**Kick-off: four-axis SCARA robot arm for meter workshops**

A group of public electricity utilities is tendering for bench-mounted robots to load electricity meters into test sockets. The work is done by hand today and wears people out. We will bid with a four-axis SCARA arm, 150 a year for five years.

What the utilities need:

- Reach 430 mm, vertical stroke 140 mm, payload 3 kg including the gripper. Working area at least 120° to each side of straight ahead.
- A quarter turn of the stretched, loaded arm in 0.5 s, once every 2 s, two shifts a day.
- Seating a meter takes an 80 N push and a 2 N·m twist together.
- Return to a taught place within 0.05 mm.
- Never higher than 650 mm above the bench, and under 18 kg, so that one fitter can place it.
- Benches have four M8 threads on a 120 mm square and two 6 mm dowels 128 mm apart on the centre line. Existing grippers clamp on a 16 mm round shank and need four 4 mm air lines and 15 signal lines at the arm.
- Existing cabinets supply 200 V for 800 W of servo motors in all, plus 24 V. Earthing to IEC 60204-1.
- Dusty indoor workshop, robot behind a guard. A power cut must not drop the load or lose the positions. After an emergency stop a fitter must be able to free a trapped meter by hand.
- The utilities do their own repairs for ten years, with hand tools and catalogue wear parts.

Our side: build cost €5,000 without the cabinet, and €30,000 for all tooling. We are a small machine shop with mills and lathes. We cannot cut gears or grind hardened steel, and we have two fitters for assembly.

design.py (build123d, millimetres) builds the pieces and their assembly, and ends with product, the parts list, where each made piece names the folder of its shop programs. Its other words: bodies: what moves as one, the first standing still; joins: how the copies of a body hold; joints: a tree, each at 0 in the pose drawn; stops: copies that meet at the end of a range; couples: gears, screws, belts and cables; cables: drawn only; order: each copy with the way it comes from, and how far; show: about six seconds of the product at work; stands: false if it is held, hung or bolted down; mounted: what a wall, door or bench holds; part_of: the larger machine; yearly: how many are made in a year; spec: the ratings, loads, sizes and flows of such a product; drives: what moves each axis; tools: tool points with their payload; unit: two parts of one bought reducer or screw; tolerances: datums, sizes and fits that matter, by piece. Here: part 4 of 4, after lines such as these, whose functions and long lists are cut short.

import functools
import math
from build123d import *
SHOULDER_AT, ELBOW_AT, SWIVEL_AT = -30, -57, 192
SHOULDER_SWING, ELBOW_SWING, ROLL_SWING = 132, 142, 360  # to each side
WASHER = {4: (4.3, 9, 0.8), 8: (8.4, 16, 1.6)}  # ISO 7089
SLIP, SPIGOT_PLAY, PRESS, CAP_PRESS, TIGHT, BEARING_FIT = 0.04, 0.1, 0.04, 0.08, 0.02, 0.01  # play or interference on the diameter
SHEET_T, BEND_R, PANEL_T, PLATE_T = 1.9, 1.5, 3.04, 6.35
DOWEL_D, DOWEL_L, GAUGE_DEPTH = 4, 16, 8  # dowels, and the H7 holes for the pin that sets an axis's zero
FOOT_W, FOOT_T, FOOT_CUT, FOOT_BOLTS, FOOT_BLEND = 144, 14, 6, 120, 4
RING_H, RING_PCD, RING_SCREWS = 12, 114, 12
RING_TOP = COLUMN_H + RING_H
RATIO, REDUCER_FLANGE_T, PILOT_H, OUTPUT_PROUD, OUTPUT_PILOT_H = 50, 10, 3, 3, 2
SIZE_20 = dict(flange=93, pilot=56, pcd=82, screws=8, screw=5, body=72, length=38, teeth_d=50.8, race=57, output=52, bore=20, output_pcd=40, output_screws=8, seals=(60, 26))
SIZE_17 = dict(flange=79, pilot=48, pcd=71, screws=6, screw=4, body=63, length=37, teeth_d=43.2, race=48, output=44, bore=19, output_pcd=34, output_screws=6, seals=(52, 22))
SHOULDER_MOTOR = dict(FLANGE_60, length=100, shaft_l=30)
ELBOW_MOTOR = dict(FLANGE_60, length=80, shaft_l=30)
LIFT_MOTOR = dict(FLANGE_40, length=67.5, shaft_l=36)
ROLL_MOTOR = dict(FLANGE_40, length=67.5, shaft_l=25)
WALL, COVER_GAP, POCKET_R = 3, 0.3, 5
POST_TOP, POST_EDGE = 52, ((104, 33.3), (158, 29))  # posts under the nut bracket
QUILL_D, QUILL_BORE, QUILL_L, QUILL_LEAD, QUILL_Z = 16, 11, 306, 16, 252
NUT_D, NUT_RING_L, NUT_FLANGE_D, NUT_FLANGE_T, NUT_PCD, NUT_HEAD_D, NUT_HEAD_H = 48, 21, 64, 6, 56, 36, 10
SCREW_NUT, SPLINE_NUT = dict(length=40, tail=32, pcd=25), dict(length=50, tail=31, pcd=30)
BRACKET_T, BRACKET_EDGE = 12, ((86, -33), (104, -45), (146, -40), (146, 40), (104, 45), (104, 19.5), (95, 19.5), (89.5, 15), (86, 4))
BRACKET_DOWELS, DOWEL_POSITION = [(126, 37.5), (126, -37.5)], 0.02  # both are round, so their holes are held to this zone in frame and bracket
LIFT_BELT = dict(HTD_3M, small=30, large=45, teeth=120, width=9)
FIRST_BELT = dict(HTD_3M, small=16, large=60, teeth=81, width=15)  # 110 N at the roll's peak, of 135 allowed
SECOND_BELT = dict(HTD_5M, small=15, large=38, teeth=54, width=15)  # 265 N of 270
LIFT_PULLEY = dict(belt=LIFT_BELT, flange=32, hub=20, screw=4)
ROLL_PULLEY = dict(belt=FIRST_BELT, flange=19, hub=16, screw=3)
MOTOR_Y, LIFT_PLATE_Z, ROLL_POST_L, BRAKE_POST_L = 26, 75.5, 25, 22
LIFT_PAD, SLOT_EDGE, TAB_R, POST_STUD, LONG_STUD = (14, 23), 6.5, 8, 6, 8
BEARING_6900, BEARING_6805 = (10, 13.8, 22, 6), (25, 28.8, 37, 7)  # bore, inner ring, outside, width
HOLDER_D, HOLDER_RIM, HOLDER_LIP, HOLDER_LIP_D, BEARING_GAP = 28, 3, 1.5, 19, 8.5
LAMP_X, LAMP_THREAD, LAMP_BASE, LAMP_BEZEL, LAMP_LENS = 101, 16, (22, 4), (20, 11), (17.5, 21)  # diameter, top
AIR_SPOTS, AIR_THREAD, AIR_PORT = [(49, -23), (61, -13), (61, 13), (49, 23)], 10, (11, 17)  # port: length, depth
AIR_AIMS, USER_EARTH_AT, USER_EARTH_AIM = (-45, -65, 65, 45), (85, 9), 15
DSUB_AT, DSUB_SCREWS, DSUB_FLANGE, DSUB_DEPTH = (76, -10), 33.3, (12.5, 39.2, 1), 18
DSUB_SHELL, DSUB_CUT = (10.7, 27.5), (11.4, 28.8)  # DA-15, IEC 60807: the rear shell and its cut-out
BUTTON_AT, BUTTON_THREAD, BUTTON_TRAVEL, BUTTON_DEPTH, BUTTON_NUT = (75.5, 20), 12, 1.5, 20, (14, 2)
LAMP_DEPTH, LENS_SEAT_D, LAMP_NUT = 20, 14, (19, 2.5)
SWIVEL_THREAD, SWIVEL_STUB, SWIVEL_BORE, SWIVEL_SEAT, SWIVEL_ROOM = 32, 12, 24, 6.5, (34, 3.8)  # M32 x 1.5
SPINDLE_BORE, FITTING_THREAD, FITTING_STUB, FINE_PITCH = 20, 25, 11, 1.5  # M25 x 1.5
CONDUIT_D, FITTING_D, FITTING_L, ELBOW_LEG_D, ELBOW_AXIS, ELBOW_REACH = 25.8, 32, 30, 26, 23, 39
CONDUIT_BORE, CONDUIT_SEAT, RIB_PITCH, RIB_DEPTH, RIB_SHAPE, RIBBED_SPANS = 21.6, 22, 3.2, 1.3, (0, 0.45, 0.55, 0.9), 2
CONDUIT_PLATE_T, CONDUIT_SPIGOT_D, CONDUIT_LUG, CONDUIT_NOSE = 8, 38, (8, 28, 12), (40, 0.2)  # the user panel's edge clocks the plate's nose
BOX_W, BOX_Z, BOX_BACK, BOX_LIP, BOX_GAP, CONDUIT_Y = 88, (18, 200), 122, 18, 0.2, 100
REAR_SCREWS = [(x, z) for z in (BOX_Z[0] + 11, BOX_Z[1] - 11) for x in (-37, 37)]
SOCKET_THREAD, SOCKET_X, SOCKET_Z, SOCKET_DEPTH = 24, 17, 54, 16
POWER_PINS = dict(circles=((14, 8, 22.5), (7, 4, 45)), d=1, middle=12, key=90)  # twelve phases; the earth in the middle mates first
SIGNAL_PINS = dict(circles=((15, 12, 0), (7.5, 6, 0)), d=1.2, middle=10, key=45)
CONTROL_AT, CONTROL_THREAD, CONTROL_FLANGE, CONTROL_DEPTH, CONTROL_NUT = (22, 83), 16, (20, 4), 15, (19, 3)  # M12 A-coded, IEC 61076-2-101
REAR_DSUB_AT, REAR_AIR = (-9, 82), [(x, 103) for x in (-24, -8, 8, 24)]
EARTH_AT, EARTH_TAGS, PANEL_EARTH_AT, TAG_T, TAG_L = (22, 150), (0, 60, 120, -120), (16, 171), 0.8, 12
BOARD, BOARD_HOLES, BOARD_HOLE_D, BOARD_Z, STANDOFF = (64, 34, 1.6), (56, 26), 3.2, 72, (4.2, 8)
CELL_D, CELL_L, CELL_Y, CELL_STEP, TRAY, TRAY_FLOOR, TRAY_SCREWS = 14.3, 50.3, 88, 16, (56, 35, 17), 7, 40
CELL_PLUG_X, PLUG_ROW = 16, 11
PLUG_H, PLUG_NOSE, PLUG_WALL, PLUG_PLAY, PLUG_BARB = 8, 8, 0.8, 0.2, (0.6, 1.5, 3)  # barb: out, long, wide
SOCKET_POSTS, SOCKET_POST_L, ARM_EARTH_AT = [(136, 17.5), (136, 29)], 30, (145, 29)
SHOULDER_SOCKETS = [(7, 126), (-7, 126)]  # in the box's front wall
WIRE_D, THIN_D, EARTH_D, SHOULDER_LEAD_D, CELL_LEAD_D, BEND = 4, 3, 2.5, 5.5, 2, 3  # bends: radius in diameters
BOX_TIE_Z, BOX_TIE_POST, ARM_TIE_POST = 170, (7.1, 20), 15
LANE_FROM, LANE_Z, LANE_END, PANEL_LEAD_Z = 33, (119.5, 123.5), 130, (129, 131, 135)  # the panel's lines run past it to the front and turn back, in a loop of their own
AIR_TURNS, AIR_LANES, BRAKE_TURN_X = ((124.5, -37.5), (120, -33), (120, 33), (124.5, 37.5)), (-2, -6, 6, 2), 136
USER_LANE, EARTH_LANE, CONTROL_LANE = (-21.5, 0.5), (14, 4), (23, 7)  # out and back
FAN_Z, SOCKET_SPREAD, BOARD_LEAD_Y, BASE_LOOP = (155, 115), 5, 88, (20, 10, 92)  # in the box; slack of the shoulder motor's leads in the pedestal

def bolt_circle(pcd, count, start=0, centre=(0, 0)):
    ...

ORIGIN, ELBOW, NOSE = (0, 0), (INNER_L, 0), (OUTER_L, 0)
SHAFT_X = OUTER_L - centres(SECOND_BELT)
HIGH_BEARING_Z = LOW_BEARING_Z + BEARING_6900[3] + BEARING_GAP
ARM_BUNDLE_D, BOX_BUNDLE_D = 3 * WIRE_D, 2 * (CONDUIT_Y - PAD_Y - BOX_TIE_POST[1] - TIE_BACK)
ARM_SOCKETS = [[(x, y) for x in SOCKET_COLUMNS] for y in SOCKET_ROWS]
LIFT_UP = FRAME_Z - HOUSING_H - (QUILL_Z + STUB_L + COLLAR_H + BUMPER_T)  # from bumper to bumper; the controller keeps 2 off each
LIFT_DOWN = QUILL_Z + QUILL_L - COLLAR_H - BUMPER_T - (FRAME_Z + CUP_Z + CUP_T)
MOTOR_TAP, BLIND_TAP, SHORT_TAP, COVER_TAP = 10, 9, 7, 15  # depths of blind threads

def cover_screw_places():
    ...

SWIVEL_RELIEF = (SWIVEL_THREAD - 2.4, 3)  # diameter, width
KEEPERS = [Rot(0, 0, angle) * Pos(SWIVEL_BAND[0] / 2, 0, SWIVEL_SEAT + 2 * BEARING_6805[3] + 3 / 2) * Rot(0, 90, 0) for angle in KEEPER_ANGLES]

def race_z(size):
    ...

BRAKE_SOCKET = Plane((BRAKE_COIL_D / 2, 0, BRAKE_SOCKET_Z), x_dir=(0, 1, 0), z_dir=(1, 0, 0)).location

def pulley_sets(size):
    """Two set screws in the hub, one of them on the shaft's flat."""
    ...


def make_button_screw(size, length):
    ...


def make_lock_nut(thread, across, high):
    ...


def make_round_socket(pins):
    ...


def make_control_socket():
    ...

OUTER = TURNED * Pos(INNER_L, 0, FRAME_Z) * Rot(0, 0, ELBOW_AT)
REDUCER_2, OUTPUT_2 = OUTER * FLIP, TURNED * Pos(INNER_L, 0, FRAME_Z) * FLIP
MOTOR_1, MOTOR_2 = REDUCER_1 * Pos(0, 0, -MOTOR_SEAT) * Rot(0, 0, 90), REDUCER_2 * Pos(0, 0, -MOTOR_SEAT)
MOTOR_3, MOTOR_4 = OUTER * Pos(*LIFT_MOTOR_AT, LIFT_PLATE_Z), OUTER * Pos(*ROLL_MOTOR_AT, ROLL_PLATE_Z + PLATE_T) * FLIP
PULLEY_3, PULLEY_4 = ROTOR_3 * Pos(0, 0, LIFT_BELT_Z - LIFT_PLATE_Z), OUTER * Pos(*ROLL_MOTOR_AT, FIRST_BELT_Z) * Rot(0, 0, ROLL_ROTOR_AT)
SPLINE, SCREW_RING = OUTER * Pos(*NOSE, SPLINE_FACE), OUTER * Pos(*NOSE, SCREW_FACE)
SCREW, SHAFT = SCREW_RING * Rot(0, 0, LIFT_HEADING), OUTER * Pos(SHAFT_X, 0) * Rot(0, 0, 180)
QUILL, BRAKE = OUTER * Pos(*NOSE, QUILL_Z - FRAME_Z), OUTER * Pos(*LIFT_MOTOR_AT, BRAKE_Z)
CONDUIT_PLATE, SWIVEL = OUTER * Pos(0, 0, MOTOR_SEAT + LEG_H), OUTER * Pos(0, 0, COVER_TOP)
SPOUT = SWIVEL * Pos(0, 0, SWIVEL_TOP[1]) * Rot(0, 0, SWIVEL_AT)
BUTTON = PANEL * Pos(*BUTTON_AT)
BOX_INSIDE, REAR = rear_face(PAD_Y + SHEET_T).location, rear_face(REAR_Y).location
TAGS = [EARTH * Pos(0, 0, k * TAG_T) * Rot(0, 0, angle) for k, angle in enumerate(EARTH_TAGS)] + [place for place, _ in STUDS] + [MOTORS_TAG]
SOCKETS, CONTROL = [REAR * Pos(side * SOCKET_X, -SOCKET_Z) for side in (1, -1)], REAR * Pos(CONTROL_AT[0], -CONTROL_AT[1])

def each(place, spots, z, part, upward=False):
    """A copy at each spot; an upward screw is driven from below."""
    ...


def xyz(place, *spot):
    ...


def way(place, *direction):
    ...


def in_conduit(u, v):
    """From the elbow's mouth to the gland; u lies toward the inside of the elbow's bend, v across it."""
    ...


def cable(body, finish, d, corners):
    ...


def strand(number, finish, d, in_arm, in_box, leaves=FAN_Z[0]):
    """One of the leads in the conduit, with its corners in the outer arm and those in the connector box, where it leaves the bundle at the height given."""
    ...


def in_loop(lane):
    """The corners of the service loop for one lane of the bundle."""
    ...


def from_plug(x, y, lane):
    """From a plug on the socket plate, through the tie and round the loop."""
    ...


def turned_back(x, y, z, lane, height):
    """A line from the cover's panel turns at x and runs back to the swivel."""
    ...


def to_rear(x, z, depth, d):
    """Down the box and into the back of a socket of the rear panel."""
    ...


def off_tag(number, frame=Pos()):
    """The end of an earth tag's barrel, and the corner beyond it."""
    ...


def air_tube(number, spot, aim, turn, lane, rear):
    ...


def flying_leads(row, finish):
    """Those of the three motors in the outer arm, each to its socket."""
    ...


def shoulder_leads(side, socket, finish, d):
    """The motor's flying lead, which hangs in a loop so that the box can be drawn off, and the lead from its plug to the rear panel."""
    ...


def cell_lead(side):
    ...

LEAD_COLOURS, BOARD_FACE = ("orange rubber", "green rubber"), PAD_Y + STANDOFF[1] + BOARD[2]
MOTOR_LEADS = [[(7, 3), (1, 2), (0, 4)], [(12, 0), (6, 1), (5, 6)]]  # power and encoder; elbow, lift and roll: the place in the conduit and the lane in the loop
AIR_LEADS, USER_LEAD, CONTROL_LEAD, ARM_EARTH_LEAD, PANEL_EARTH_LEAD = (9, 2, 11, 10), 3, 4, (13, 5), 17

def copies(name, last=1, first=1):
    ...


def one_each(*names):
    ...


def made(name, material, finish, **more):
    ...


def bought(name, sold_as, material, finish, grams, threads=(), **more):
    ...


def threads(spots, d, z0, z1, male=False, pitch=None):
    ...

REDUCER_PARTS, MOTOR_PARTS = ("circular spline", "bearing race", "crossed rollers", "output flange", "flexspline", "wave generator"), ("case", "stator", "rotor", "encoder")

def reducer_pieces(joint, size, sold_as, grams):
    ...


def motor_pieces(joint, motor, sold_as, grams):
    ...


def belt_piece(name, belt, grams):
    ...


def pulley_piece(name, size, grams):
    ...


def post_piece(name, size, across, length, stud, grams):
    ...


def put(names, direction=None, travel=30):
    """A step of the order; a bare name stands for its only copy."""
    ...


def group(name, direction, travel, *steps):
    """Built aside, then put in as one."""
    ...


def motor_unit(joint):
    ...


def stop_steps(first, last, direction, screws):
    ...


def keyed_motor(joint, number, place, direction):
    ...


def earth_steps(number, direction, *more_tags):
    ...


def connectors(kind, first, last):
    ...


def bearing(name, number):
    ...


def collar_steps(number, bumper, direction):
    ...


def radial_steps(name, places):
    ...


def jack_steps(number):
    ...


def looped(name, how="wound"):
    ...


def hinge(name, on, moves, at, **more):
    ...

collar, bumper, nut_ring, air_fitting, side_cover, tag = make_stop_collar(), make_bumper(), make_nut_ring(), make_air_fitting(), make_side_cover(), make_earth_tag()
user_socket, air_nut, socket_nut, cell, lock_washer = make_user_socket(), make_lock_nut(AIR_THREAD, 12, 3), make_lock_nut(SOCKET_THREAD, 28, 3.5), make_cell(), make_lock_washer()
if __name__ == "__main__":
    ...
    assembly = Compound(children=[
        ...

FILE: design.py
        *[place * side_cover for place in (Pos(), Pos(0, 0, sum(BOX_Z)) * Rot(0, 180, 0))],  # Side cover
        *each(REAR, [(x, -z) for x, z in REAR_SCREWS], SHEET_T, make_button_screw(4, 10)),  # Rear panel screw
        SOCKETS[0] * make_round_socket(POWER_PINS),  # Power socket-1
        SOCKETS[1] * make_round_socket(SIGNAL_PINS),  # Signal socket-1
        *[place * Pos(0, 0, -PANEL_T - 3.5) * socket_nut for place in SOCKETS],  # Socket nut
        CONTROL * make_control_socket(),  # Control socket-1
        CONTROL * Pos(0, 0, -PANEL_T - CONTROL_NUT[1]) * make_lock_nut(CONTROL_THREAD, *CONTROL_NUT),  # Control socket nut-1
    ])

UP, DOWN, BACK, FRONT = (0, 0, 1), (0, 0, -1), (0, 1, 0), (0, -1, 0)
ALLOY, ORANGE, BLACK, CLEAR_ANODISED = "aluminium 6061-T6", "#f4580f paint", "#1c1c1e anodised", "aluminium"
BALL_SCREW, BALL_SPLINE = "ball screw spline 16 x 16, hollow, 306 long, with rotary screw nut, 3.9 kN", "rotary ball spline nut 16 with support bearing"
BRAKE_UNIT, LAMP_UNIT, BUTTON_UNIT = "spring-applied brake 0.32 N m, 24 V 6 W, bore 8", "LED pilot lamp 16 mm, 24 V 0.5 W, amber", "panel push button 12 mm, momentary, changeover, 2 A"
AIR_UNIT, SMALL_SERVO = "bulkhead push-in elbow for 4 mm tube, M10 x 1", "AC servo motor 100 W 200 V, 40 flange, 0.32 N m, 17-bit absolute encoder"
STANDARD = {
    "Foot washer": "ISO7089 M8", "Ring dowel": "ISO2338 4x16", "Ring screw": "ISO4762 M4x16", "Shoulder reducer screw": "ISO4762 M5x30", "Large motor screw": "ISO4762 M5x16", "Hub screw": "ISO4762 M5x12",
    "Stop screw": "ISO4762 M6x16", "Shoulder output screw": "ISO4762 M5x16", "Elbow output screw": "ISO4762 M5x16", "Elbow cap screw": "ISO10642 M3x8", "Elbow stop screw": "ISO4762 M6x12",
    "Elbow reducer screw": "ISO4762 M4x25", "Nut flange screw": "ISO7380 M4x16", "Cup screw": "ISO4762 M4x45", "Pulley screw": "ISO7380 M4x8", "Housing screw": "ISO4762 M3x10", "Dowel": "ISO2338 4x16",
    "Bracket screw": "ISO4762 M4x20", "Roll pulley set screw": "ISO4026 M3x4", "Lift pulley set screw": "ISO4026 M4x6", "Small motor screw": "ISO4762 M4x10", "Clamp washer": "ISO7089 M4",
    "Clamp screw": "ISO4762 M4x14", "Holder screw": "ISO4762 M4x20", "Jack screw": "ISO4017 M3x16", "Jack nut": "ISO4032 M3", "Brake screw": "ISO4762 M3x10", "Leg foot screw": "ISO4762 M4x10",
    "Stand screw": "ISO4762 M4x14", "Socket plate screw": "ISO4762 M4x8", "Swivel keeper screw": "ISO4026 M3x8", "Cover screw": "ISO7380 M3x8", "Panel screw": "ISO4762 M3x6",
    "User socket screw": "ISO7380 M3x4", "Box screw": "ISO4762 M4x10", "Board standoff": "STANDOFF M3x8", "Board screw": "ISO7380 M3x6", "Box tie post": "STANDOFF M4x20", "Tie screw": "ISO7380 M4x8",
    "Earth screw": "ISO4762 M4x12", "Earth stud": "STUD M4x12", "Earth nut": "ISO4032 M4", "Clinch nut": "CLINCH M4", "Cell holder screw": "ISO7380 M3x8", "Rear panel screw": "ISO7380 M4x10",
    "Shoulder motor O-ring": "ORING 54x1.5", "Shoulder flange O-ring": "ORING 60x1.5", "Shoulder output O-ring": "ORING 26x1.5", "Elbow motor O-ring": "ORING 54x1.5", "Elbow adapter O-ring": "ORING 60x1.5",
    "Elbow flange O-ring": "ORING 52x1.5", "Elbow output O-ring": "ORING 22x1.5", "Shaft bearing outer ring": "BEARING 6900", "Shaft bearing inner ring": "BEARING 6900",
    "Swivel bearing outer ring": "BEARING 6805", "Swivel bearing inner ring": "BEARING 6805"}  # all screws but those of covers, panels and earths are set with threadlocker; the earths have lock washers
STAINLESS = {"Collar screw": "ISO4762 M3x10", "Collar set screw": "ISO4026 M4x6"}
CABLE_TIE = "cable tie 3.6 x 150, screw eye M4, nylon, 180 N, closed on a bundle of {:.0f}"

product = {
    "name": "Four-axis SCARA robot, reach 430",
    "yearly": 150,
    "pieces": {
        **made("Pedestal", "aluminium A356", ORANGE), **made("Support ring", ALLOY, BLACK), **made("Shoulder motor adapter", ALLOY, "aluminium"),
        **made("Hub spacer", "free-cutting steel 11SMnPb30", "blackened steel"), **made("Hub washer", "free-cutting steel 11SMnPb30", "blackened steel"),
        **made("Stop post", "alloy steel 42CrMo4", "blackened steel"), **made("Shoulder buffer", "TPU", "black plastic"), **made("Elbow buffer", "TPU", "black plastic"),
        **made("Stop cup", "free-cutting steel 11SMnPb30", "blackened steel"), **made("Socket plate", "structural steel S355", "zinc steel"),
        **made("Inner arm", ALLOY, BLACK), **made("Shoulder cap", ALLOY, BLACK), **made("Elbow cap", ALLOY, BLACK), **made("Outer frame", ALLOY, BLACK),
        **made("Elbow motor adapter", ALLOY, "aluminium"), **made("Nut bracket", ALLOY, "aluminium"), **made("Quill housing", ALLOY, BLACK),
        **made("Roll nut pulley", ALLOY, CLEAR_ANODISED), **made("Lift nut pulley", ALLOY, CLEAR_ANODISED), **made("Intermediate pulley", ALLOY, CLEAR_ANODISED), **made("Intermediate pinion", ALLOY, CLEAR_ANODISED),
        **made("Intermediate shaft", "steel C45", "blackened steel"), **made("Belt flange", ALLOY, "aluminium"), **made("Shaft holder", ALLOY, "aluminium"), **made("Bearing spacer", ALLOY, "aluminium"),
        **made("Roll motor plate", "mild steel S235", "zinc steel"), **made("Lift motor plate", "mild steel S235", "zinc steel"),
        **made("Stop collar", "stainless steel 303", "stainless steel"), **made("Bumper", "TPU", "#b98a2e plastic"), **made("Upper bumper", "TPU", "black plastic", folder="bumper"),
        **made("Conduit stand", "steel DC01", "zinc steel"), **made("Conduit plate", ALLOY, "aluminium", threads=threads([ORIGIN], SWIVEL_THREAD, 0, CONDUIT_PLATE_T + WALL, pitch=FINE_PITCH)),
        **made("Swivel base", ALLOY, BLACK, threads=threads([ORIGIN], SWIVEL_THREAD, -SWIVEL_STUB, -SWIVEL_RELIEF[1], male=True, pitch=FINE_PITCH)), **made("Swivel spindle", "acetal (POM)", "black plastic"),
        **made("Cover", "ABS V0", ORANGE), **made("User panel", "steel DC01", ORANGE), **made("Connector box", "steel DC01", ORANGE), **made("Rear panel", "steel DC01", ORANGE),
        **made("Side cover", "steel DC01", ORANGE), **made("Battery board", "FR4", "green plastic"),
        **{name: {"bought": size} for name, size in STANDARD.items()}, **{name: {"bought": size, "material": "stainless steel 304", "finish": "stainless steel"} for name, size in STAINLESS.items()},
        **bought("Foot bolt", "socket head bench bolt M8", "stainless steel 304", "stainless steel", 13, threads([ORIGIN], 8, 0, -FOOT_T - WASHER[8][2], male=True, pitch=1.25), hosted=True),
        **reducer_pieces("Shoulder", SIZE_20, "strain wave reducer unit 20 with crossed roller bearing and Oldham coupling, 50 to 1, 25 N m", (370, 290, 25, 160, 35, 100)),
        **reducer_pieces("Elbow", SIZE_17, "strain wave reducer unit 17 with crossed roller bearing and Oldham coupling, 50 to 1, 16 N m", (255, 215, 20, 100, 25, 65)),
        **motor_pieces("Shoulder", SHOULDER_MOTOR, "AC servo motor 400 W 200 V, 60 flange, 1.27 N m, 17-bit absolute encoder, shaft seal", (380, 520, 330, 70)),
        **motor_pieces("Elbow", ELBOW_MOTOR, "AC servo motor 200 W 200 V, 60 flange, 0.64 N m, 17-bit absolute encoder, shaft seal", (280, 310, 240, 70)),
        **motor_pieces("Lift", LIFT_MOTOR, SMALL_SERVO + ", long shaft", (150, 170, 90, 40)), **motor_pieces("Roll", ROLL_MOTOR, SMALL_SERVO, (150, 170, 85, 40)),
        **bought("Motor power socket", "latching panel socket, 4 poles on 4.2 pitch, 600 V 9 A", "PA6", "white plastic", 2), **bought("Motor power plug", "latching plug, 4 poles on 4.2 pitch, 600 V 9 A", "PA6", "white plastic", 2),
        **bought("Encoder socket", "latching panel socket, 6 poles on 3 pitch, 2 A", "PA6", "black plastic", 1.5), **bought("Encoder plug", "latching plug, 6 poles on 3 pitch, 2 A", "PA6", "black plastic", 1.5),
        **bought("Brake plug", "latching plug, 2 poles on 3 pitch, 2 A", "PA6", "black plastic", 0.6),
        **bought("Motor key", "parallel key 5 x 5 x 16 with round ends", "steel C45", "bright steel", 2.9), **bought("Shaft key", "parallel key 3 x 3 x 28 with round ends", "steel C45", "bright steel", 1.9),
        **bought("Quill", BALL_SCREW, "bearing steel", "bright steel", 245),
        **bought("Screw nut", BALL_SCREW, "bearing steel", "bright steel", 230, threads(bolt_circle(SCREW_NUT["pcd"], 6), 4, 0, -SHORT_TAP)), **bought("Screw nut bearing", BALL_SCREW, "bearing steel", "grey steel", 150),
        **bought("Spline nut", BALL_SPLINE, "bearing steel", "bright steel", 250, threads(bolt_circle(SPLINE_NUT["pcd"], 6), 4, 0, -SHORT_TAP)), **bought("Spline nut bearing", BALL_SPLINE, "bearing steel", "grey steel", 150),
        **belt_piece("Lift belt", LIFT_BELT, 7), **belt_piece("First roll belt", FIRST_BELT, 8), **belt_piece("Second roll belt", SECOND_BELT, 14),
        **pulley_piece("Lift motor pulley", LIFT_PULLEY, 25), **pulley_piece("Roll motor pulley", ROLL_PULLEY, 11),
        **bought("Brake body", BRAKE_UNIT, "mild steel S235", "zinc steel", 105), **bought("Brake disc", BRAKE_UNIT, "steel hub, disc with linings", "black plastic", 12),
        **bought("Shaft circlip", "shaft circlip DIN 471 9 x 1, groove 8.6 x 1.1", "spring steel", "blackened steel", 0.3),
        **bought("Holder circlip", "bore circlip DIN 472 22 x 1, groove 23 x 1.1", "spring steel", "blackened steel", 1),
        **bought("Swivel circlip", "shaft circlip DIN 471 25 x 1.2, groove 23.9 x 1.3", "spring steel", "blackened steel", 1.9),
        **post_piece("Motor post", 4, 7, ROLL_POST_L, POST_STUD, 8), **post_piece("Brake post", 3, 5.5, BRAKE_POST_L, POST_STUD, 4),
        **post_piece("Socket post", 4, 7, SOCKET_POST_L, LONG_STUD, 10), **post_piece("Arm tie post", 4, 7, ARM_TIE_POST, LONG_STUD, 5),
        **bought("Cup spacer", "round spacer for M4, 7 x 25, steel", "steel", "zinc steel", 4.7),
        **bought("Arm cable tie", CABLE_TIE.format(ARM_BUNDLE_D), "PA6", "white plastic", 0.8), **bought("Box cable tie", CABLE_TIE.format(BOX_BUNDLE_D), "PA6", "white plastic", 0.8),
        **bought("Bracket cable tie", "cable tie 3.6 x 150, nylon, 180 N", "PA6", "white plastic", 0.5),
        **bought("Lamp", LAMP_UNIT, "brass", "nickel", 18, threads([ORIGIN], LAMP_THREAD, 0, -10, male=True, pitch=1)), **bought("Lamp lens", LAMP_UNIT, "PC", "#f5380c plastic", 2),
        **bought("Lamp nut", "panel nut M16 x 1", "brass", "nickel", 3, threads([ORIGIN], LAMP_THREAD, 0, LAMP_NUT[1], pitch=1)),
        **bought("Brake button body", BUTTON_UNIT, "PA6", "black plastic", 4, threads([ORIGIN], BUTTON_THREAD, 0, -12, male=True, pitch=0.75)), **bought("Brake button cap", BUTTON_UNIT, "PA6", "black plastic", 0.3),
        **bought("Brake button nut", "panel nut M12 x 0.75", "brass", "nickel", 1.2, threads([ORIGIN], BUTTON_THREAD, 0, BUTTON_NUT[1], pitch=0.75)),
        **bought("Air fitting", AIR_UNIT, "brass", "nickel", 14, threads([ORIGIN], AIR_THREAD, -PANEL_T, 5, male=True, pitch=1)),
        **bought("Air fitting nut", "panel nut M10 x 1", "brass", "nickel", 1.2, threads([ORIGIN], AIR_THREAD, 0, 3, pitch=1)),
        **bought("User socket", "D-sub socket DA-15 with hood, 0.5 A", "PBT-GF30", "black plastic", 12),
        **bought("Conduit", "corrugated polyamide conduit 25.8", "PA6", "black plastic", 22, flexible=True),
        **bought("Conduit elbow", "90 degree fitting for corrugated conduit 25.8, M25 x 1.5", "PA6", "black plastic", 28, threads([ORIGIN], FITTING_THREAD, 0, -FITTING_STUB, male=True, pitch=FINE_PITCH)),
        **bought("Conduit gland", "straight fitting for corrugated conduit 25.8, M25 x 1.5", "PA6", "black plastic", 16, threads([ORIGIN], FITTING_THREAD, 0, -FITTING_STUB, male=True, pitch=FINE_PITCH)),
        **bought("Conduit gland nut", "panel nut M25 x 1.5", "brass", "nickel", 8, threads([ORIGIN], FITTING_THREAD, 0, 3.5, pitch=FINE_PITCH)),
        **bought("Earth tag", "ring terminal M4, 1.5 mm2", "copper", "tin", 0.8),
        **bought("Earth lock washer", "spring lock washer M4, DIN 127 B, 4.1 x 7.6 x 0.9", "zinc steel", "zinc steel", 0.186),
        **bought("Cell holder", "cell holder for 2 AA with separate leads", "PP", "black plastic", 12, threads(bolt_circle(TRAY_SCREWS, 2), 3, 0, TRAY_FLOOR)),
        **bought("Lithium cell", "primary lithium cell ER14505, size AA, 3.6 V 2.4 Ah", "steel", "#5b3f9c plastic", 18),
        **bought("Power socket", "circular panel socket M24, 12 poles and leading earth, removable crimp contacts, 250 V 10 A, key A", "zinc", "nickel", 38, threads([ORIGIN], SOCKET_THREAD, 0, -9, male=True, pitch=1)),
        **bought("Signal socket", "circular panel socket M24, 19 poles, removable crimp contacts, 60 V 2 A, key B", "zinc", "nickel", 38, threads([ORIGIN], SOCKET_THREAD, 0, -9, male=True, pitch=1)),
        **bought("Socket nut", "panel nut M24 x 1", "brass", "nickel", 6, threads([ORIGIN], SOCKET_THREAD, 0, 3.5, pitch=1)),
        **bought("Control socket", "panel socket M12, A-coded, 5 poles, 60 V 4 A, M16 x 1.5", "brass", "nickel", 16, threads([ORIGIN], CONTROL_THREAD, 0, -CONTROL_DEPTH, male=True, pitch=FINE_PITCH)),
        **bought("Control socket nut", "panel nut M16 x 1.5", "brass", "nickel", 3, threads([ORIGIN], CONTROL_THREAD, 0, CONTROL_NUT[1], pitch=FINE_PITCH)),
    },
    "bodies": {
        "base": ["Pedestal-1"],
        "shoulder rotor": one_each("Shoulder motor rotor", "Shoulder wave generator", "Hub spacer", "Motor key", "Hub washer", "Hub screw"),
        "inner arm": one_each("Inner arm", "Shoulder output flange", "Shoulder flexspline", "Shoulder output O-ring", "Shoulder cap", "Shoulder buffer", "Elbow cap", "Elbow output flange", "Elbow flexspline", "Elbow output O-ring")
        + copies("Stop post", 4, 2) + copies("Stop screw", 4, 2) + copies("Shoulder output screw", 8) + copies("Elbow output screw", 6) + copies("Elbow cap screw", 4),
        "outer arm": one_each(
            "Outer frame", "Elbow circular spline", "Elbow bearing race", "Elbow crossed rollers", "Elbow flange O-ring", "Elbow adapter O-ring", "Elbow motor O-ring", "Elbow motor adapter", "Elbow buffer",
            "Spline nut bearing", "Screw nut bearing", "Quill housing", "Nut bracket", "Stop cup", "Shaft holder", "Bearing spacer", "Holder circlip", "Motor post", "Roll motor plate", "Lift motor plate", "First roll belt",
            "Second roll belt", "Lift belt", "Brake body", "Brake plug", "Conduit stand", "Conduit plate", "Cover", "User panel", "Lamp", "Lamp lens", "Lamp nut", "Brake button body", "Brake button nut",
            "User socket", "Swivel base", "Socket plate", "Socket plate screw", "Arm tie post", "Arm cable tie", "Bracket cable tie", "Tie screw",
            *[f"{joint} motor {part}" for joint in ("Elbow", "Lift", "Roll") for part in ("case", "stator", "encoder")])
        + [copy for name, count in (
            ("Elbow stop screw", 2), ("Elbow reducer screw", 6), ("Nut flange screw", 9), ("Cup spacer", 3), ("Cup screw", 3), ("Housing screw", 3), ("Dowel", 2), ("Bracket screw", 4), ("Shaft bearing outer ring", 2),
            ("Small motor screw", 4), ("Clamp washer", 6), ("Clamp screw", 4), ("Holder screw", 2), ("Jack screw", 3), ("Jack nut", 3), ("Brake post", 2), ("Brake screw", 2), ("Leg foot screw", 4), ("Stand screw", 2),
            ("Socket post", 2), ("Cover screw", 4), ("Panel screw", 2), ("Air fitting", 4), ("Air fitting nut", 4), ("User socket screw", 2), ("Swivel bearing outer ring", 2), ("Swivel keeper screw", 2)) for copy in copies(name, count)]
        + copies("Stop post", 6, 5) + copies("Large motor screw", 8, 5) + copies("Clinch nut", 6, 5) + connectors("socket", 2, 4) + connectors("plug", 2, 4)
        + copies("Earth tag", 7, 6) + copies("Earth stud", 3, 2) + copies("Earth lock washer", 3, 2) + copies("Earth nut", 3, 2),
        "elbow rotor": one_each("Elbow motor rotor", "Elbow wave generator") + ["Hub spacer-2", "Motor key-2", "Hub washer-2", "Hub screw-2"],
        "spline nut": one_each("Spline nut", "Roll nut pulley") + copies("Pulley screw", 6),
        "quill": one_each("Quill", "Bumper", "Upper bumper") + copies("Stop collar", 2) + copies("Collar screw", 2) + copies("Collar set screw", 2),
        "screw nut": one_each("Screw nut", "Lift nut pulley") + copies("Pulley screw", 12, 7),
        "lift rotor": one_each("Lift motor rotor", "Lift motor pulley", "Brake disc") + copies("Lift pulley set screw", 2),
        "intermediate shaft": one_each("Intermediate shaft", "Shaft key", "Intermediate pinion", "Intermediate pulley", "Belt flange", "Shaft circlip") + copies("Shaft bearing inner ring", 2),
        "roll rotor": one_each("Roll motor rotor", "Roll motor pulley") + copies("Roll pulley set screw", 2),
        "swivel": one_each("Swivel spindle", "Swivel circlip", "Conduit elbow", "Conduit") + copies("Swivel bearing inner ring", 2),
        "brake button": ["Brake button cap-1"],
    },
    "joins": [
        ["Shoulder cap-1", "Inner arm-1", "press"], ["Conduit-1", "Conduit elbow-1", "snap"], ["Lamp lens-1", "Lamp-1", "press"],
        *[[copy, "Outer frame-1", "press"] for copy in copies("Dowel", 2)], ["Ring dowel-1", "Pedestal-1", "press"], ["Bracket cable tie-1", "Nut bracket-1", "tie"],
        # Clinched: the sheet flows into their grooves
        *[[copy, "Connector box-1", "press"] for copy in copies("Board standoff", 4) + copies("Clinch nut", 4) + ["Box tie post-1"]], *[[copy, "Conduit stand-1", "press"] for copy in copies("Clinch nut", 6, 5)],
        *[[copy, sheet, "press"] for copy, sheet in zip(copies("Earth stud", 3), one_each("Rear panel", "Socket plate", "User panel"))],
        *[[copy, "Connector box-1", "snap"] for copy in connectors("socket", 1, 1)], *[[copy, "Socket plate-1", "snap"] for copy in connectors("socket", 2, 4)],
        *[[plug, socket, "snap"] for plug, socket in zip(connectors("plug", 1, 4), connectors("socket", 1, 4))], ["Brake plug-1", "Brake body-1", "snap"],
        *[[f"{name} bearing {ring} ring-{k}", f"{seat_in}-1", "press"] for k in (1, 2)
          for name, ring, seat_in in (("Shaft", "inner", "Intermediate shaft"), ("Swivel", "outer", "Swivel base"), ("Swivel", "inner", "Swivel spindle"))],
        *[[copy, "Intermediate shaft-1", "press"] for copy in one_each("Intermediate pinion", "Intermediate pulley")],
        ["Shaft circlip-1", "Intermediate shaft-1", "snap"], ["Holder circlip-1", "Shaft holder-1", "snap"], ["Swivel circlip-1", "Swivel spindle-1", "snap"],
        *[[copy, "Quill-1", "clamp"] for copy in copies("Stop collar", 2)], *[[copy, "Quill-1", "press"] for copy in one_each("Bumper", "Upper bumper")],
        *[[copy, "Cell holder-1", "snap"] for copy in copies("Lithium cell", 2)],
    ],

    # The bare quill clears pedestal, connector box and plugs in every pose; for a tool that is wider than the collar the controller has a keep-out zone round them.
    # Zeros: a 4 mm gauge pin in the ring, and one under the frame, meets the inner arm's flank; the lift is set from its upper stop, the roll from the quill's flat.
    # The robot works behind a guard: the arms and the collars would pinch a hand.
    "joints": [
        hinge("shoulder", "base", "inner arm", [0, 0, RING_TOP + race_z(SIZE_20)], range=[-SHOULDER_SWING - SHOULDER_AT, SHOULDER_SWING - SHOULDER_AT]),
        hinge("shoulder rotor", "base", "shoulder rotor", xyz(MOTOR_1, 0, 0, 0)),
        hinge("elbow", "inner arm", "outer arm", xyz(REDUCER_2, 0, 0, race_z(SIZE_17)), range=[-ELBOW_SWING - ELBOW_AT, ELBOW_SWING - ELBOW_AT]),
        hinge("elbow rotor", "outer arm", "elbow rotor", xyz(MOTOR_2, 0, 0, 0)),
        hinge("roll", "outer arm", "spline nut", xyz(SPLINE, 0, 0, -NUT_HEAD_H - NUT_RING_L / 2), range=[-ROLL_SWING, ROLL_SWING]),
        {"name": "lift", "type": "slide", "on": "spline nut", "moves": "quill", "at": xyz(SPLINE, 0, 0, -SPLINE_NUT["length"] / 2), "axis": [0, 0, 1], "range": [-LIFT_DOWN, LIFT_UP]},
        hinge("screw nut", "outer arm", "screw nut", xyz(SCREW, 0, 0, -NUT_HEAD_H - NUT_RING_L / 2)),
        hinge("lift rotor", "outer arm", "lift rotor", xyz(MOTOR_3, 0, 0, 0)),
        hinge("intermediate shaft", "outer arm", "intermediate shaft", xyz(OUTER, SHAFT_X, 0, HIGH_BEARING_Z - BEARING_GAP / 2)),
        hinge("roll rotor", "outer arm", "roll rotor", xyz(MOTOR_4, 0, 0, 0)),
        hinge("swivel", "inner arm", "swivel", xyz(SWIVEL, 0, 0, SWIVEL_SEAT + BEARING_6805[3]), slack=True),
        {"name": "brake release", "type": "slide", "on": "outer arm", "moves": "brake button", "at": xyz(BUTTON, 0, 0, 0), "axis": [0, 0, -1], "range": [0, BUTTON_TRAVEL]},
    ],
    "stops": [{"joint": "lift", "at": LIFT_UP, "between": ["Bumper-1", "Quill housing-1"]}, {"joint": "lift", "at": -LIFT_DOWN, "between": ["Upper bumper-1", "Stop cup-1"]}],
    "couples": [
        {"follows": "shoulder rotor", "drive": "shoulder", "ratio": -RATIO, "between": ["Shoulder wave generator-1", "Shoulder flexspline-1"], "unit": True},
        {"follows": "elbow rotor", "drive": "elbow", "ratio": RATIO, "between": ["Elbow wave generator-1", "Elbow flexspline-1"], "unit": True},
        {"follows": "screw nut", "drive": "roll", "ratio": 1, "between": ["Screw nut-1", "Quill-1"], "unit": True},
        {"follows": "screw nut", "drive": "lift", "ratio": -360 / QUILL_LEAD, "between": ["Screw nut-1", "Quill-1"], "unit": True},
        {"follows": "lift rotor", "drive": "screw nut", "between": ["Lift motor pulley-1", "Lift nut pulley-1"], "belt": "Lift belt-1"},
        {"follows": "intermediate shaft", "drive": "roll", "between": ["Intermediate pinion-1", "Roll nut pulley-1"], "belt": "Second roll belt-1"},
        {"follows": "roll rotor", "drive": "intermediate shaft", "between": ["Roll motor pulley-1", "Intermediate pulley-1"], "belt": "First roll belt-1"},
    ],
    # Shoulder and elbow are rated by their reducers, and the controller limits the motors to that.
    "drives": [
        {"joint": "shoulder", "by": ["Shoulder motor stator-1", "Shoulder motor rotor-1"], "rated": 25, "peak": 56, "speed": 360},
        {"joint": "elbow", "by": ["Elbow motor stator-1", "Elbow motor rotor-1"], "rated": 16, "peak": 34, "speed": 540},
        {"joint": "lift", "by": ["Lift motor stator-1", "Lift motor rotor-1"], "rated": 100, "peak": 300, "speed": 800, "brake": True, "with": "roll"},
        {"joint": "roll", "by": ["Roll motor stator-1", "Roll motor rotor-1"], "rated": 2.8, "peak": 8, "speed": 1500},
    ],
    "tools": [{"on": "Quill-1", "at": xyz(QUILL, 0, 0, 0), "payload_kg": 3}],
    # Supply, all from the controller's cabinet, which holds the fuses; its two-channel stop button cuts the servo power and the drive's brake output.
    #   200 V three-phase from four servo drives, alone on the power socket: shoulder 2.8 A (8.5 peak) on four cores of 0.5 mm2; elbow 1.6 A (4.9), lift and roll 0.9 A (2.8) on four of 0.25 mm2; the fourth is earth
    #   24 V 1 A, control socket, on four cores of 0.14 mm2: the lift drive's brake output, 0.25 A; a feed that the stop button does not cut; the servo-on lamp, 20 mA; their return.
    #     The release button changes the brake over from the drive's output to the uncut feed, so that the quill can be pushed by hand after an emergency stop
    #   5 V 0.4 A from the drives, signal socket: four absolute encoders, each with a screened lead of three pairs of 0.08 mm2, one of them serial to its drive
    #   3.6 V 0.2 mA from two lithium cells, each on a twin lead, through the battery board's fuses and diodes to the signal socket, where it joins the four encoder leads
    #   earth, 1.5 mm2: from the power socket to one screw for box and pedestal, and from there to studs on the rear panel, the user panel and the socket plate;
    #     bare metal and screws join the last to bracket, frame, stand, conduit plate and swivel base, and the side covers to the box; the inner arm holds nothing live;
    #     the four motors' earth cores leave their cables behind the power socket and run in one sleeve to a second tag on the rear panel's stud
    #   user lines: fifteen cores of 0.05 mm2, 0.5 A, and four air tubes, from the rear panel to the panel on the cover
    "cables": [
        {"d": CONDUIT_D, "finish": "black plastic", "through": in_conduit(0, 0)[RIBBED_SPANS - 1:] + [["base", [0, CONDUIT_Y, BOX_Z[1] + 12], DOWN]]},
        *[entry for row, finish in enumerate(LEAD_COLOURS) for entry in flying_leads(row, finish)],
        *[strand(number, LEAD_COLOURS[row], WIRE_D, from_plug(*ARM_SOCKETS[row][k], lane), to_rear((1 - 2 * row) * SOCKET_X + (k - 1) * SOCKET_SPREAD, SOCKET_Z + SOCKET_SPREAD, SOCKET_DEPTH, WIRE_D))
          for row, leads in enumerate(MOTOR_LEADS) for k, (number, lane) in enumerate(leads)],
        strand(ARM_EARTH_LEAD[0], "yellow rubber", EARTH_D, off_tag(5, OUTER) + [(ARM_EARTH_AT[0], *in_loop(ARM_EARTH_LEAD[1])[0][1:])] + in_loop(ARM_EARTH_LEAD[1]), off_tag(1)[::-1], off_tag(1)[1][2]),
        strand(PANEL_EARTH_LEAD, "yellow rubber", EARTH_D, off_tag(6, OUTER) + turned_back(LANE_END, EARTH_LANE[0], PANEL_LEAD_Z[2], EARTH_LANE[1], LANE_Z[0]), off_tag(2)[::-1], off_tag(2)[1][2]),
        strand(CONTROL_LEAD, "black rubber", THIN_D, [(BUTTON_AT[0] + 4, CONTROL_LANE[0], PANEL_LEAD_Z[0])] + turned_back(LANE_END, CONTROL_LANE[0], PANEL_LEAD_Z[0], CONTROL_LANE[1], LANE_Z[0]),
               to_rear(*CONTROL_AT, CONTROL_DEPTH, THIN_D)),
        strand(USER_LEAD, "grey rubber", WIRE_D, [(DSUB_AT[0] + DSUB_SHELL[0] / 2, USER_LANE[0], PANEL_LEAD_Z[1])] + turned_back(LANE_END, USER_LANE[0], PANEL_LEAD_Z[1], USER_LANE[1], LANE_Z[0]),
               to_rear(*REAR_DSUB_AT, DSUB_DEPTH, WIRE_D)),
        *[air_tube(*words) for words in zip(AIR_LEADS, AIR_SPOTS, AIR_AIMS, AIR_TURNS, AIR_LANES, REAR_AIR)],
        cable("outer arm", "black rubber", THIN_D, [(BUTTON_AT[0] + 4, BUTTON_AT[1] - 3, PANEL_LEAD_Z[0]), (LAMP_X - 5, 4, PANEL_LEAD_Z[0])]),
        cable("outer arm", "black rubber", THIN_D, [(BUTTON_AT[0] + 5, BUTTON_AT[1] - 1, PANEL_LEAD_Z[1]), (BRAKE_TURN_X, BUTTON_AT[1] - 1, PANEL_LEAD_Z[1]), (BRAKE_TURN_X, -MOTOR_Y, LANE_Z[1]),
                                                    *[xyz(OUTER.inverse() * BRAKE * BRAKE_SOCKET, 0, 0, reach) for reach in (4 * PLUG_H, PLUG_H)]]),
        *[entry for words in zip((1, -1), SHOULDER_SOCKETS, LEAD_COLOURS, (SHOULDER_LEAD_D, WIRE_D)) for entry in shoulder_leads(*words)],
        cell_lead(1), cell_lead(-1),
        cable("base", "grey rubber", THIN_D, [(0, y, BOARD_Z + PLUG_ROW) for y in (BOARD_FACE, BOARD_LEAD_Y)] + to_rear(SOCKET_SPREAD - SOCKET_X, SOCKET_Z, SOCKET_DEPTH, THIN_D)[1:]),
        *[cable("base", "yellow rubber", EARTH_D, off_tag(number) + end) for number, end in ((0, to_rear(SOCKET_X, SOCKET_Z, SOCKET_DEPTH, EARTH_D)), (3, off_tag(4)[::-1]))],
        cable("base", "yellow rubber", EARTH_D, off_tag(7) + to_rear(SOCKET_X + SOCKET_SPREAD, SOCKET_Z, SOCKET_DEPTH, EARTH_D)),
    ],
    # The harness is drawn through conduit, swivel and cover on the bench, and its crimped contacts are pushed into their housings afterwards.
    # Its plugs, earth tag and tie go on while the cover hangs over the quill's top, 120 above its seat; undone, they let the cover be set aside.
    "order": [step for entry in [
        put("Pedestal"), put("Foot washer", UP), put("Foot bolt", UP), put("Ring dowel", UP, 20),
        group("shoulder drive", UP, 140,
              put(one_each(*[f"Shoulder {part}" for part in REDUCER_PARTS])), put("Shoulder flange O-ring", DOWN, 15), group("ring", DOWN, 30, put("Support ring"), stop_steps(1, 1, UP, "Stop screw")),
              put(["Shoulder flange O-ring-2"], DOWN, 15), put("Shoulder motor adapter", DOWN, 25), put(copies("Shoulder reducer screw", 8), DOWN, 35), put("Shoulder motor O-ring", DOWN, 10),
              keyed_motor("Shoulder", 1, MOTOR_1, DOWN), put(copies("Large motor screw", 4), DOWN, 100), put("Hub washer", UP, 35), put("Hub screw", UP, 45)),
        put(copies("Ring screw", RING_SCREWS), UP), put("Shoulder output O-ring", UP, 10),
        group("arm", UP, 40, put("Inner arm"), put("Shoulder buffer", DOWN, 15), stop_steps(2, 3, DOWN, copies("Stop screw", 3, 2)), stop_steps(4, 4, UP, ["Stop screw-4"])),
        put(copies("Shoulder output screw", 8), UP), put("Shoulder cap", UP, 15),
        group("elbow drive", UP, 40,
              put(one_each(*[f"Elbow {part}" for part in REDUCER_PARTS])), put("Elbow flange O-ring", UP, 15), put("Outer frame", UP, 20), put("Elbow adapter O-ring", UP, 50), put("Elbow motor adapter", UP, 50),
              put(copies("Elbow reducer screw", 6), UP, 50), put("Elbow buffer", DOWN, 45), stop_steps(5, 6, DOWN, copies("Elbow stop screw", 2)), put("Elbow motor O-ring", UP, 35),
              keyed_motor("Elbow", 2, MOTOR_2, UP), put(copies("Large motor screw", 8, 5), UP, 90), put(["Hub washer-2"], DOWN, 35), put(["Hub screw-2"], DOWN, 45), put("Elbow output O-ring", DOWN, 10)),
        put(copies("Elbow output screw", 6), DOWN, 40), put("Elbow cap", DOWN, 10), put(copies("Elbow cap screw", 4), DOWN, 15),
        put(one_each("Spline nut", "Spline nut bearing"), UP, 70), put(copies("Nut flange screw", 6), UP, 50), put("Roll nut pulley", UP, 40), put(copies("Pulley screw", 6), UP, 30),
        put("Motor post", UP, 50), put(copies("Dowel", 2), UP, 20),
        # The intermediate shaft stands in the open tray while both belts are laid on it; then the bracket takes up its holder.
        group("holder", UP, 60, put("Intermediate shaft"), put(bearing("Shaft bearing", 1), DOWN, 50), put("Bearing spacer", UP, 20), put(bearing("Shaft bearing", 2), UP, 15), put("Shaft holder", DOWN, 70),
              put("Holder circlip", UP, 8), put("Belt flange", DOWN, 45), put("Shaft key", way(SHAFT, 1, 0, 0), 6), put("Intermediate pinion", DOWN, 40), put("Intermediate pulley", DOWN, 25), put("Shaft circlip", DOWN, 6)),
        looped("First roll belt"), looped("Second roll belt"),
        group("bracket", UP, 60, put("Nut bracket"), jack_steps(3)), put(copies("Bracket screw", 4), UP, 35), put(copies("Clamp washer", 6, 5), UP), put(copies("Holder screw", 2), UP),
        group("roll motor", UP, 100, motor_unit("Roll"), put("Roll motor pulley", DOWN, 25), radial_steps("Roll pulley set screw", [PULLEY_4 * place for place in pulley_sets(ROLL_PULLEY)]),
              put("Roll motor plate", DOWN, 35), put(copies("Small motor screw", 4, 3), UP, 80), jack_steps(2)),
        put(copies("Clamp washer", 4, 3), UP, 80), put(copies("Clamp screw", 4, 3), UP, 80),
        put(one_each("Quill", "Screw nut", "Screw nut bearing"), UP, 160), put(copies("Nut flange screw", 9, 7), UP), put("Lift nut pulley", UP, 170), put(copies("Pulley screw", 12, 7), UP),
        group("lift motor", UP, 80, motor_unit("Lift"), put("Lift motor plate", UP, 40), put(copies("Small motor screw", 2), DOWN, 80), put("Lift motor pulley", UP, 35),
              radial_steps("Lift pulley set screw", [PULLEY_3 * place for place in pulley_sets(LIFT_PULLEY)]), jack_steps(1), put(copies("Brake post", 2), UP)),
        put(copies("Clamp washer", 2), UP), put(copies("Clamp screw", 2), UP), looped("Bracket cable tie", "tied"), looped("Lift belt"), put(one_each("Brake body", "Brake disc"), UP, 20), put(copies("Brake screw", 2), UP),
        put(copies("Cup spacer", 3), UP), put("Stop cup", UP, 160), put(copies("Cup screw", 3), UP, 50),
        put("Quill housing", DOWN, 80), put(copies("Housing screw", 3), DOWN, 35), collar_steps(1, "Bumper", DOWN), put(copies("Socket post", 2), UP, 40),
        group("socket plate", UP, 30, put("Socket plate"), put(["Earth stud-2"], DOWN, 15), put(connectors("socket", 2, 4), DOWN, 15)), put("Socket plate screw", UP), put("Arm tie post", UP),
        group("stand", UP, 120, put("Conduit stand"), put(copies("Clinch nut", 6, 5), way(OUTER, 1, 0, 0), 10)), put(copies("Leg foot screw", 4), UP),
        put(connectors("plug", 2, 4), UP, 12), put("Brake plug", way(OUTER, 1, 0, 0), 12), earth_steps(2, UP), put("Arm cable tie", UP), put("Tie screw", UP),
        group("cover", UP, 210, put("Cover"), put(one_each("Lamp", "Lamp lens"), UP, 25), put("Lamp nut", DOWN, 20),
              group("panel", DOWN, 110, put("User panel"), put(["Earth stud-3"], UP, 15), earth_steps(3, DOWN), put(one_each("Brake button body", "Brake button cap"), UP, 25), put("Brake button nut", DOWN, 25),
                    put(copies("Air fitting", 4), DOWN, 20), put(copies("Air fitting nut", 4), UP, 15), put("User socket", UP, 25), put(copies("User socket screw", 2), UP, 10)),
              put(copies("Panel screw", 2), UP, 10), put("Conduit plate", DOWN, 110),
              group("swivel", UP, 20, put("Swivel base"),
                    group("spindle", UP, 45, put("Swivel spindle"), put(bearing("Swivel bearing", 2), DOWN, 45), put(bearing("Swivel bearing", 1), DOWN, 30), put("Swivel circlip", DOWN, 20)),
                    radial_steps("Swivel keeper screw", [SWIVEL * place for place in KEEPERS])),
              put("Conduit elbow", UP, 15), put("Conduit", way(SPOUT, 1, 0, 0), 20)),
        put(copies("Stand screw", 2), way(OUTER, -1, 0, 0), 25), radial_steps("Cover screw", [OUTER * place for place in cover_screw_places()]), collar_steps(2, "Upper bumper", UP),
        group("box", BACK, 30, put("Connector box"), put(copies("Board standoff", 4) + ["Box tie post-1"], FRONT, 25), put(copies("Clinch nut", 4), FRONT, 10), put("Conduit gland", UP, 15), put("Conduit gland nut", DOWN, 12),
              put("Battery board", BACK, 70), put(copies("Board screw", 4), BACK, 70), put("Cell holder", UP, 5), put(copies("Cell holder screw", 2), DOWN, 10), put(connectors("socket", 1, 1), FRONT, 15)),
        put(copies("Box screw", 4), BACK, 80), [put([copy], BACK, 20) for copy in copies("Earth tag", len(EARTH_TAGS))], put(["Earth lock washer-4"], BACK, 20), put("Earth screw", BACK, 20),
        put("Box cable tie", BACK, 20), put(["Tie screw-2"], BACK, 20), put(connectors("plug", 1, 1), BACK, 12),
        group("rear panel", BACK, 30, put("Rear panel"), put("Earth stud", BACK, 15), earth_steps(1, FRONT, f"Earth tag-{len(TAGS)}"), put(one_each("Power socket", "Signal socket", "Control socket"), BACK, 20),
              put(copies("Socket nut", 2) + ["Control socket nut-1"], FRONT, 20), put(["User socket-2"], BACK, 25), put(copies("User socket screw", 4, 3), BACK, 10), put(copies("Air fitting", 8, 5), FRONT, 20),
              put(copies("Air fitting nut", 8, 5), BACK, 15)),
        put(copies("Lithium cell", 2), UP, 12), put(copies("Side cover", 2), BACK, 80), put(copies("Rear panel screw", 4), BACK, 12),
    ] for step in (entry if isinstance(entry, list) else [entry])],
    "show": [
        {"move": {"lift": -110}, "seconds": 0.6}, {"move": {"lift": 0}, "seconds": 0.6},
        {"move": {"shoulder": 75, "elbow": 115, "roll": 180}, "seconds": 1.6},
        {"move": {"lift": -110}, "seconds": 0.6}, {"move": {"roll": 360}, "seconds": 0.5}, {"move": {"lift": 0}, "seconds": 0.6},
        {"move": {"shoulder": 0, "elbow": 0, "roll": 0}, "seconds": 1.6},
    ],
    "tolerances": {piece: {"features": [{"at": [*spot, z], "d": d, "position": DOWEL_POSITION} for spot in BRACKET_DOWELS]}
                   for piece, z, d in (("Outer frame", POST_TOP - DOWEL_L / 4, DOWEL_D - TIGHT), ("Nut bracket", BRACKET_T / 2, DOWEL_D))},
    "stands": False,
    "mounted": ["Pedestal-1"],
    "part_of": "robot work cell, whose bench takes the foot bolts",
    "spec": {"grams": 15000, "volts": 200, "watts": 800},
}
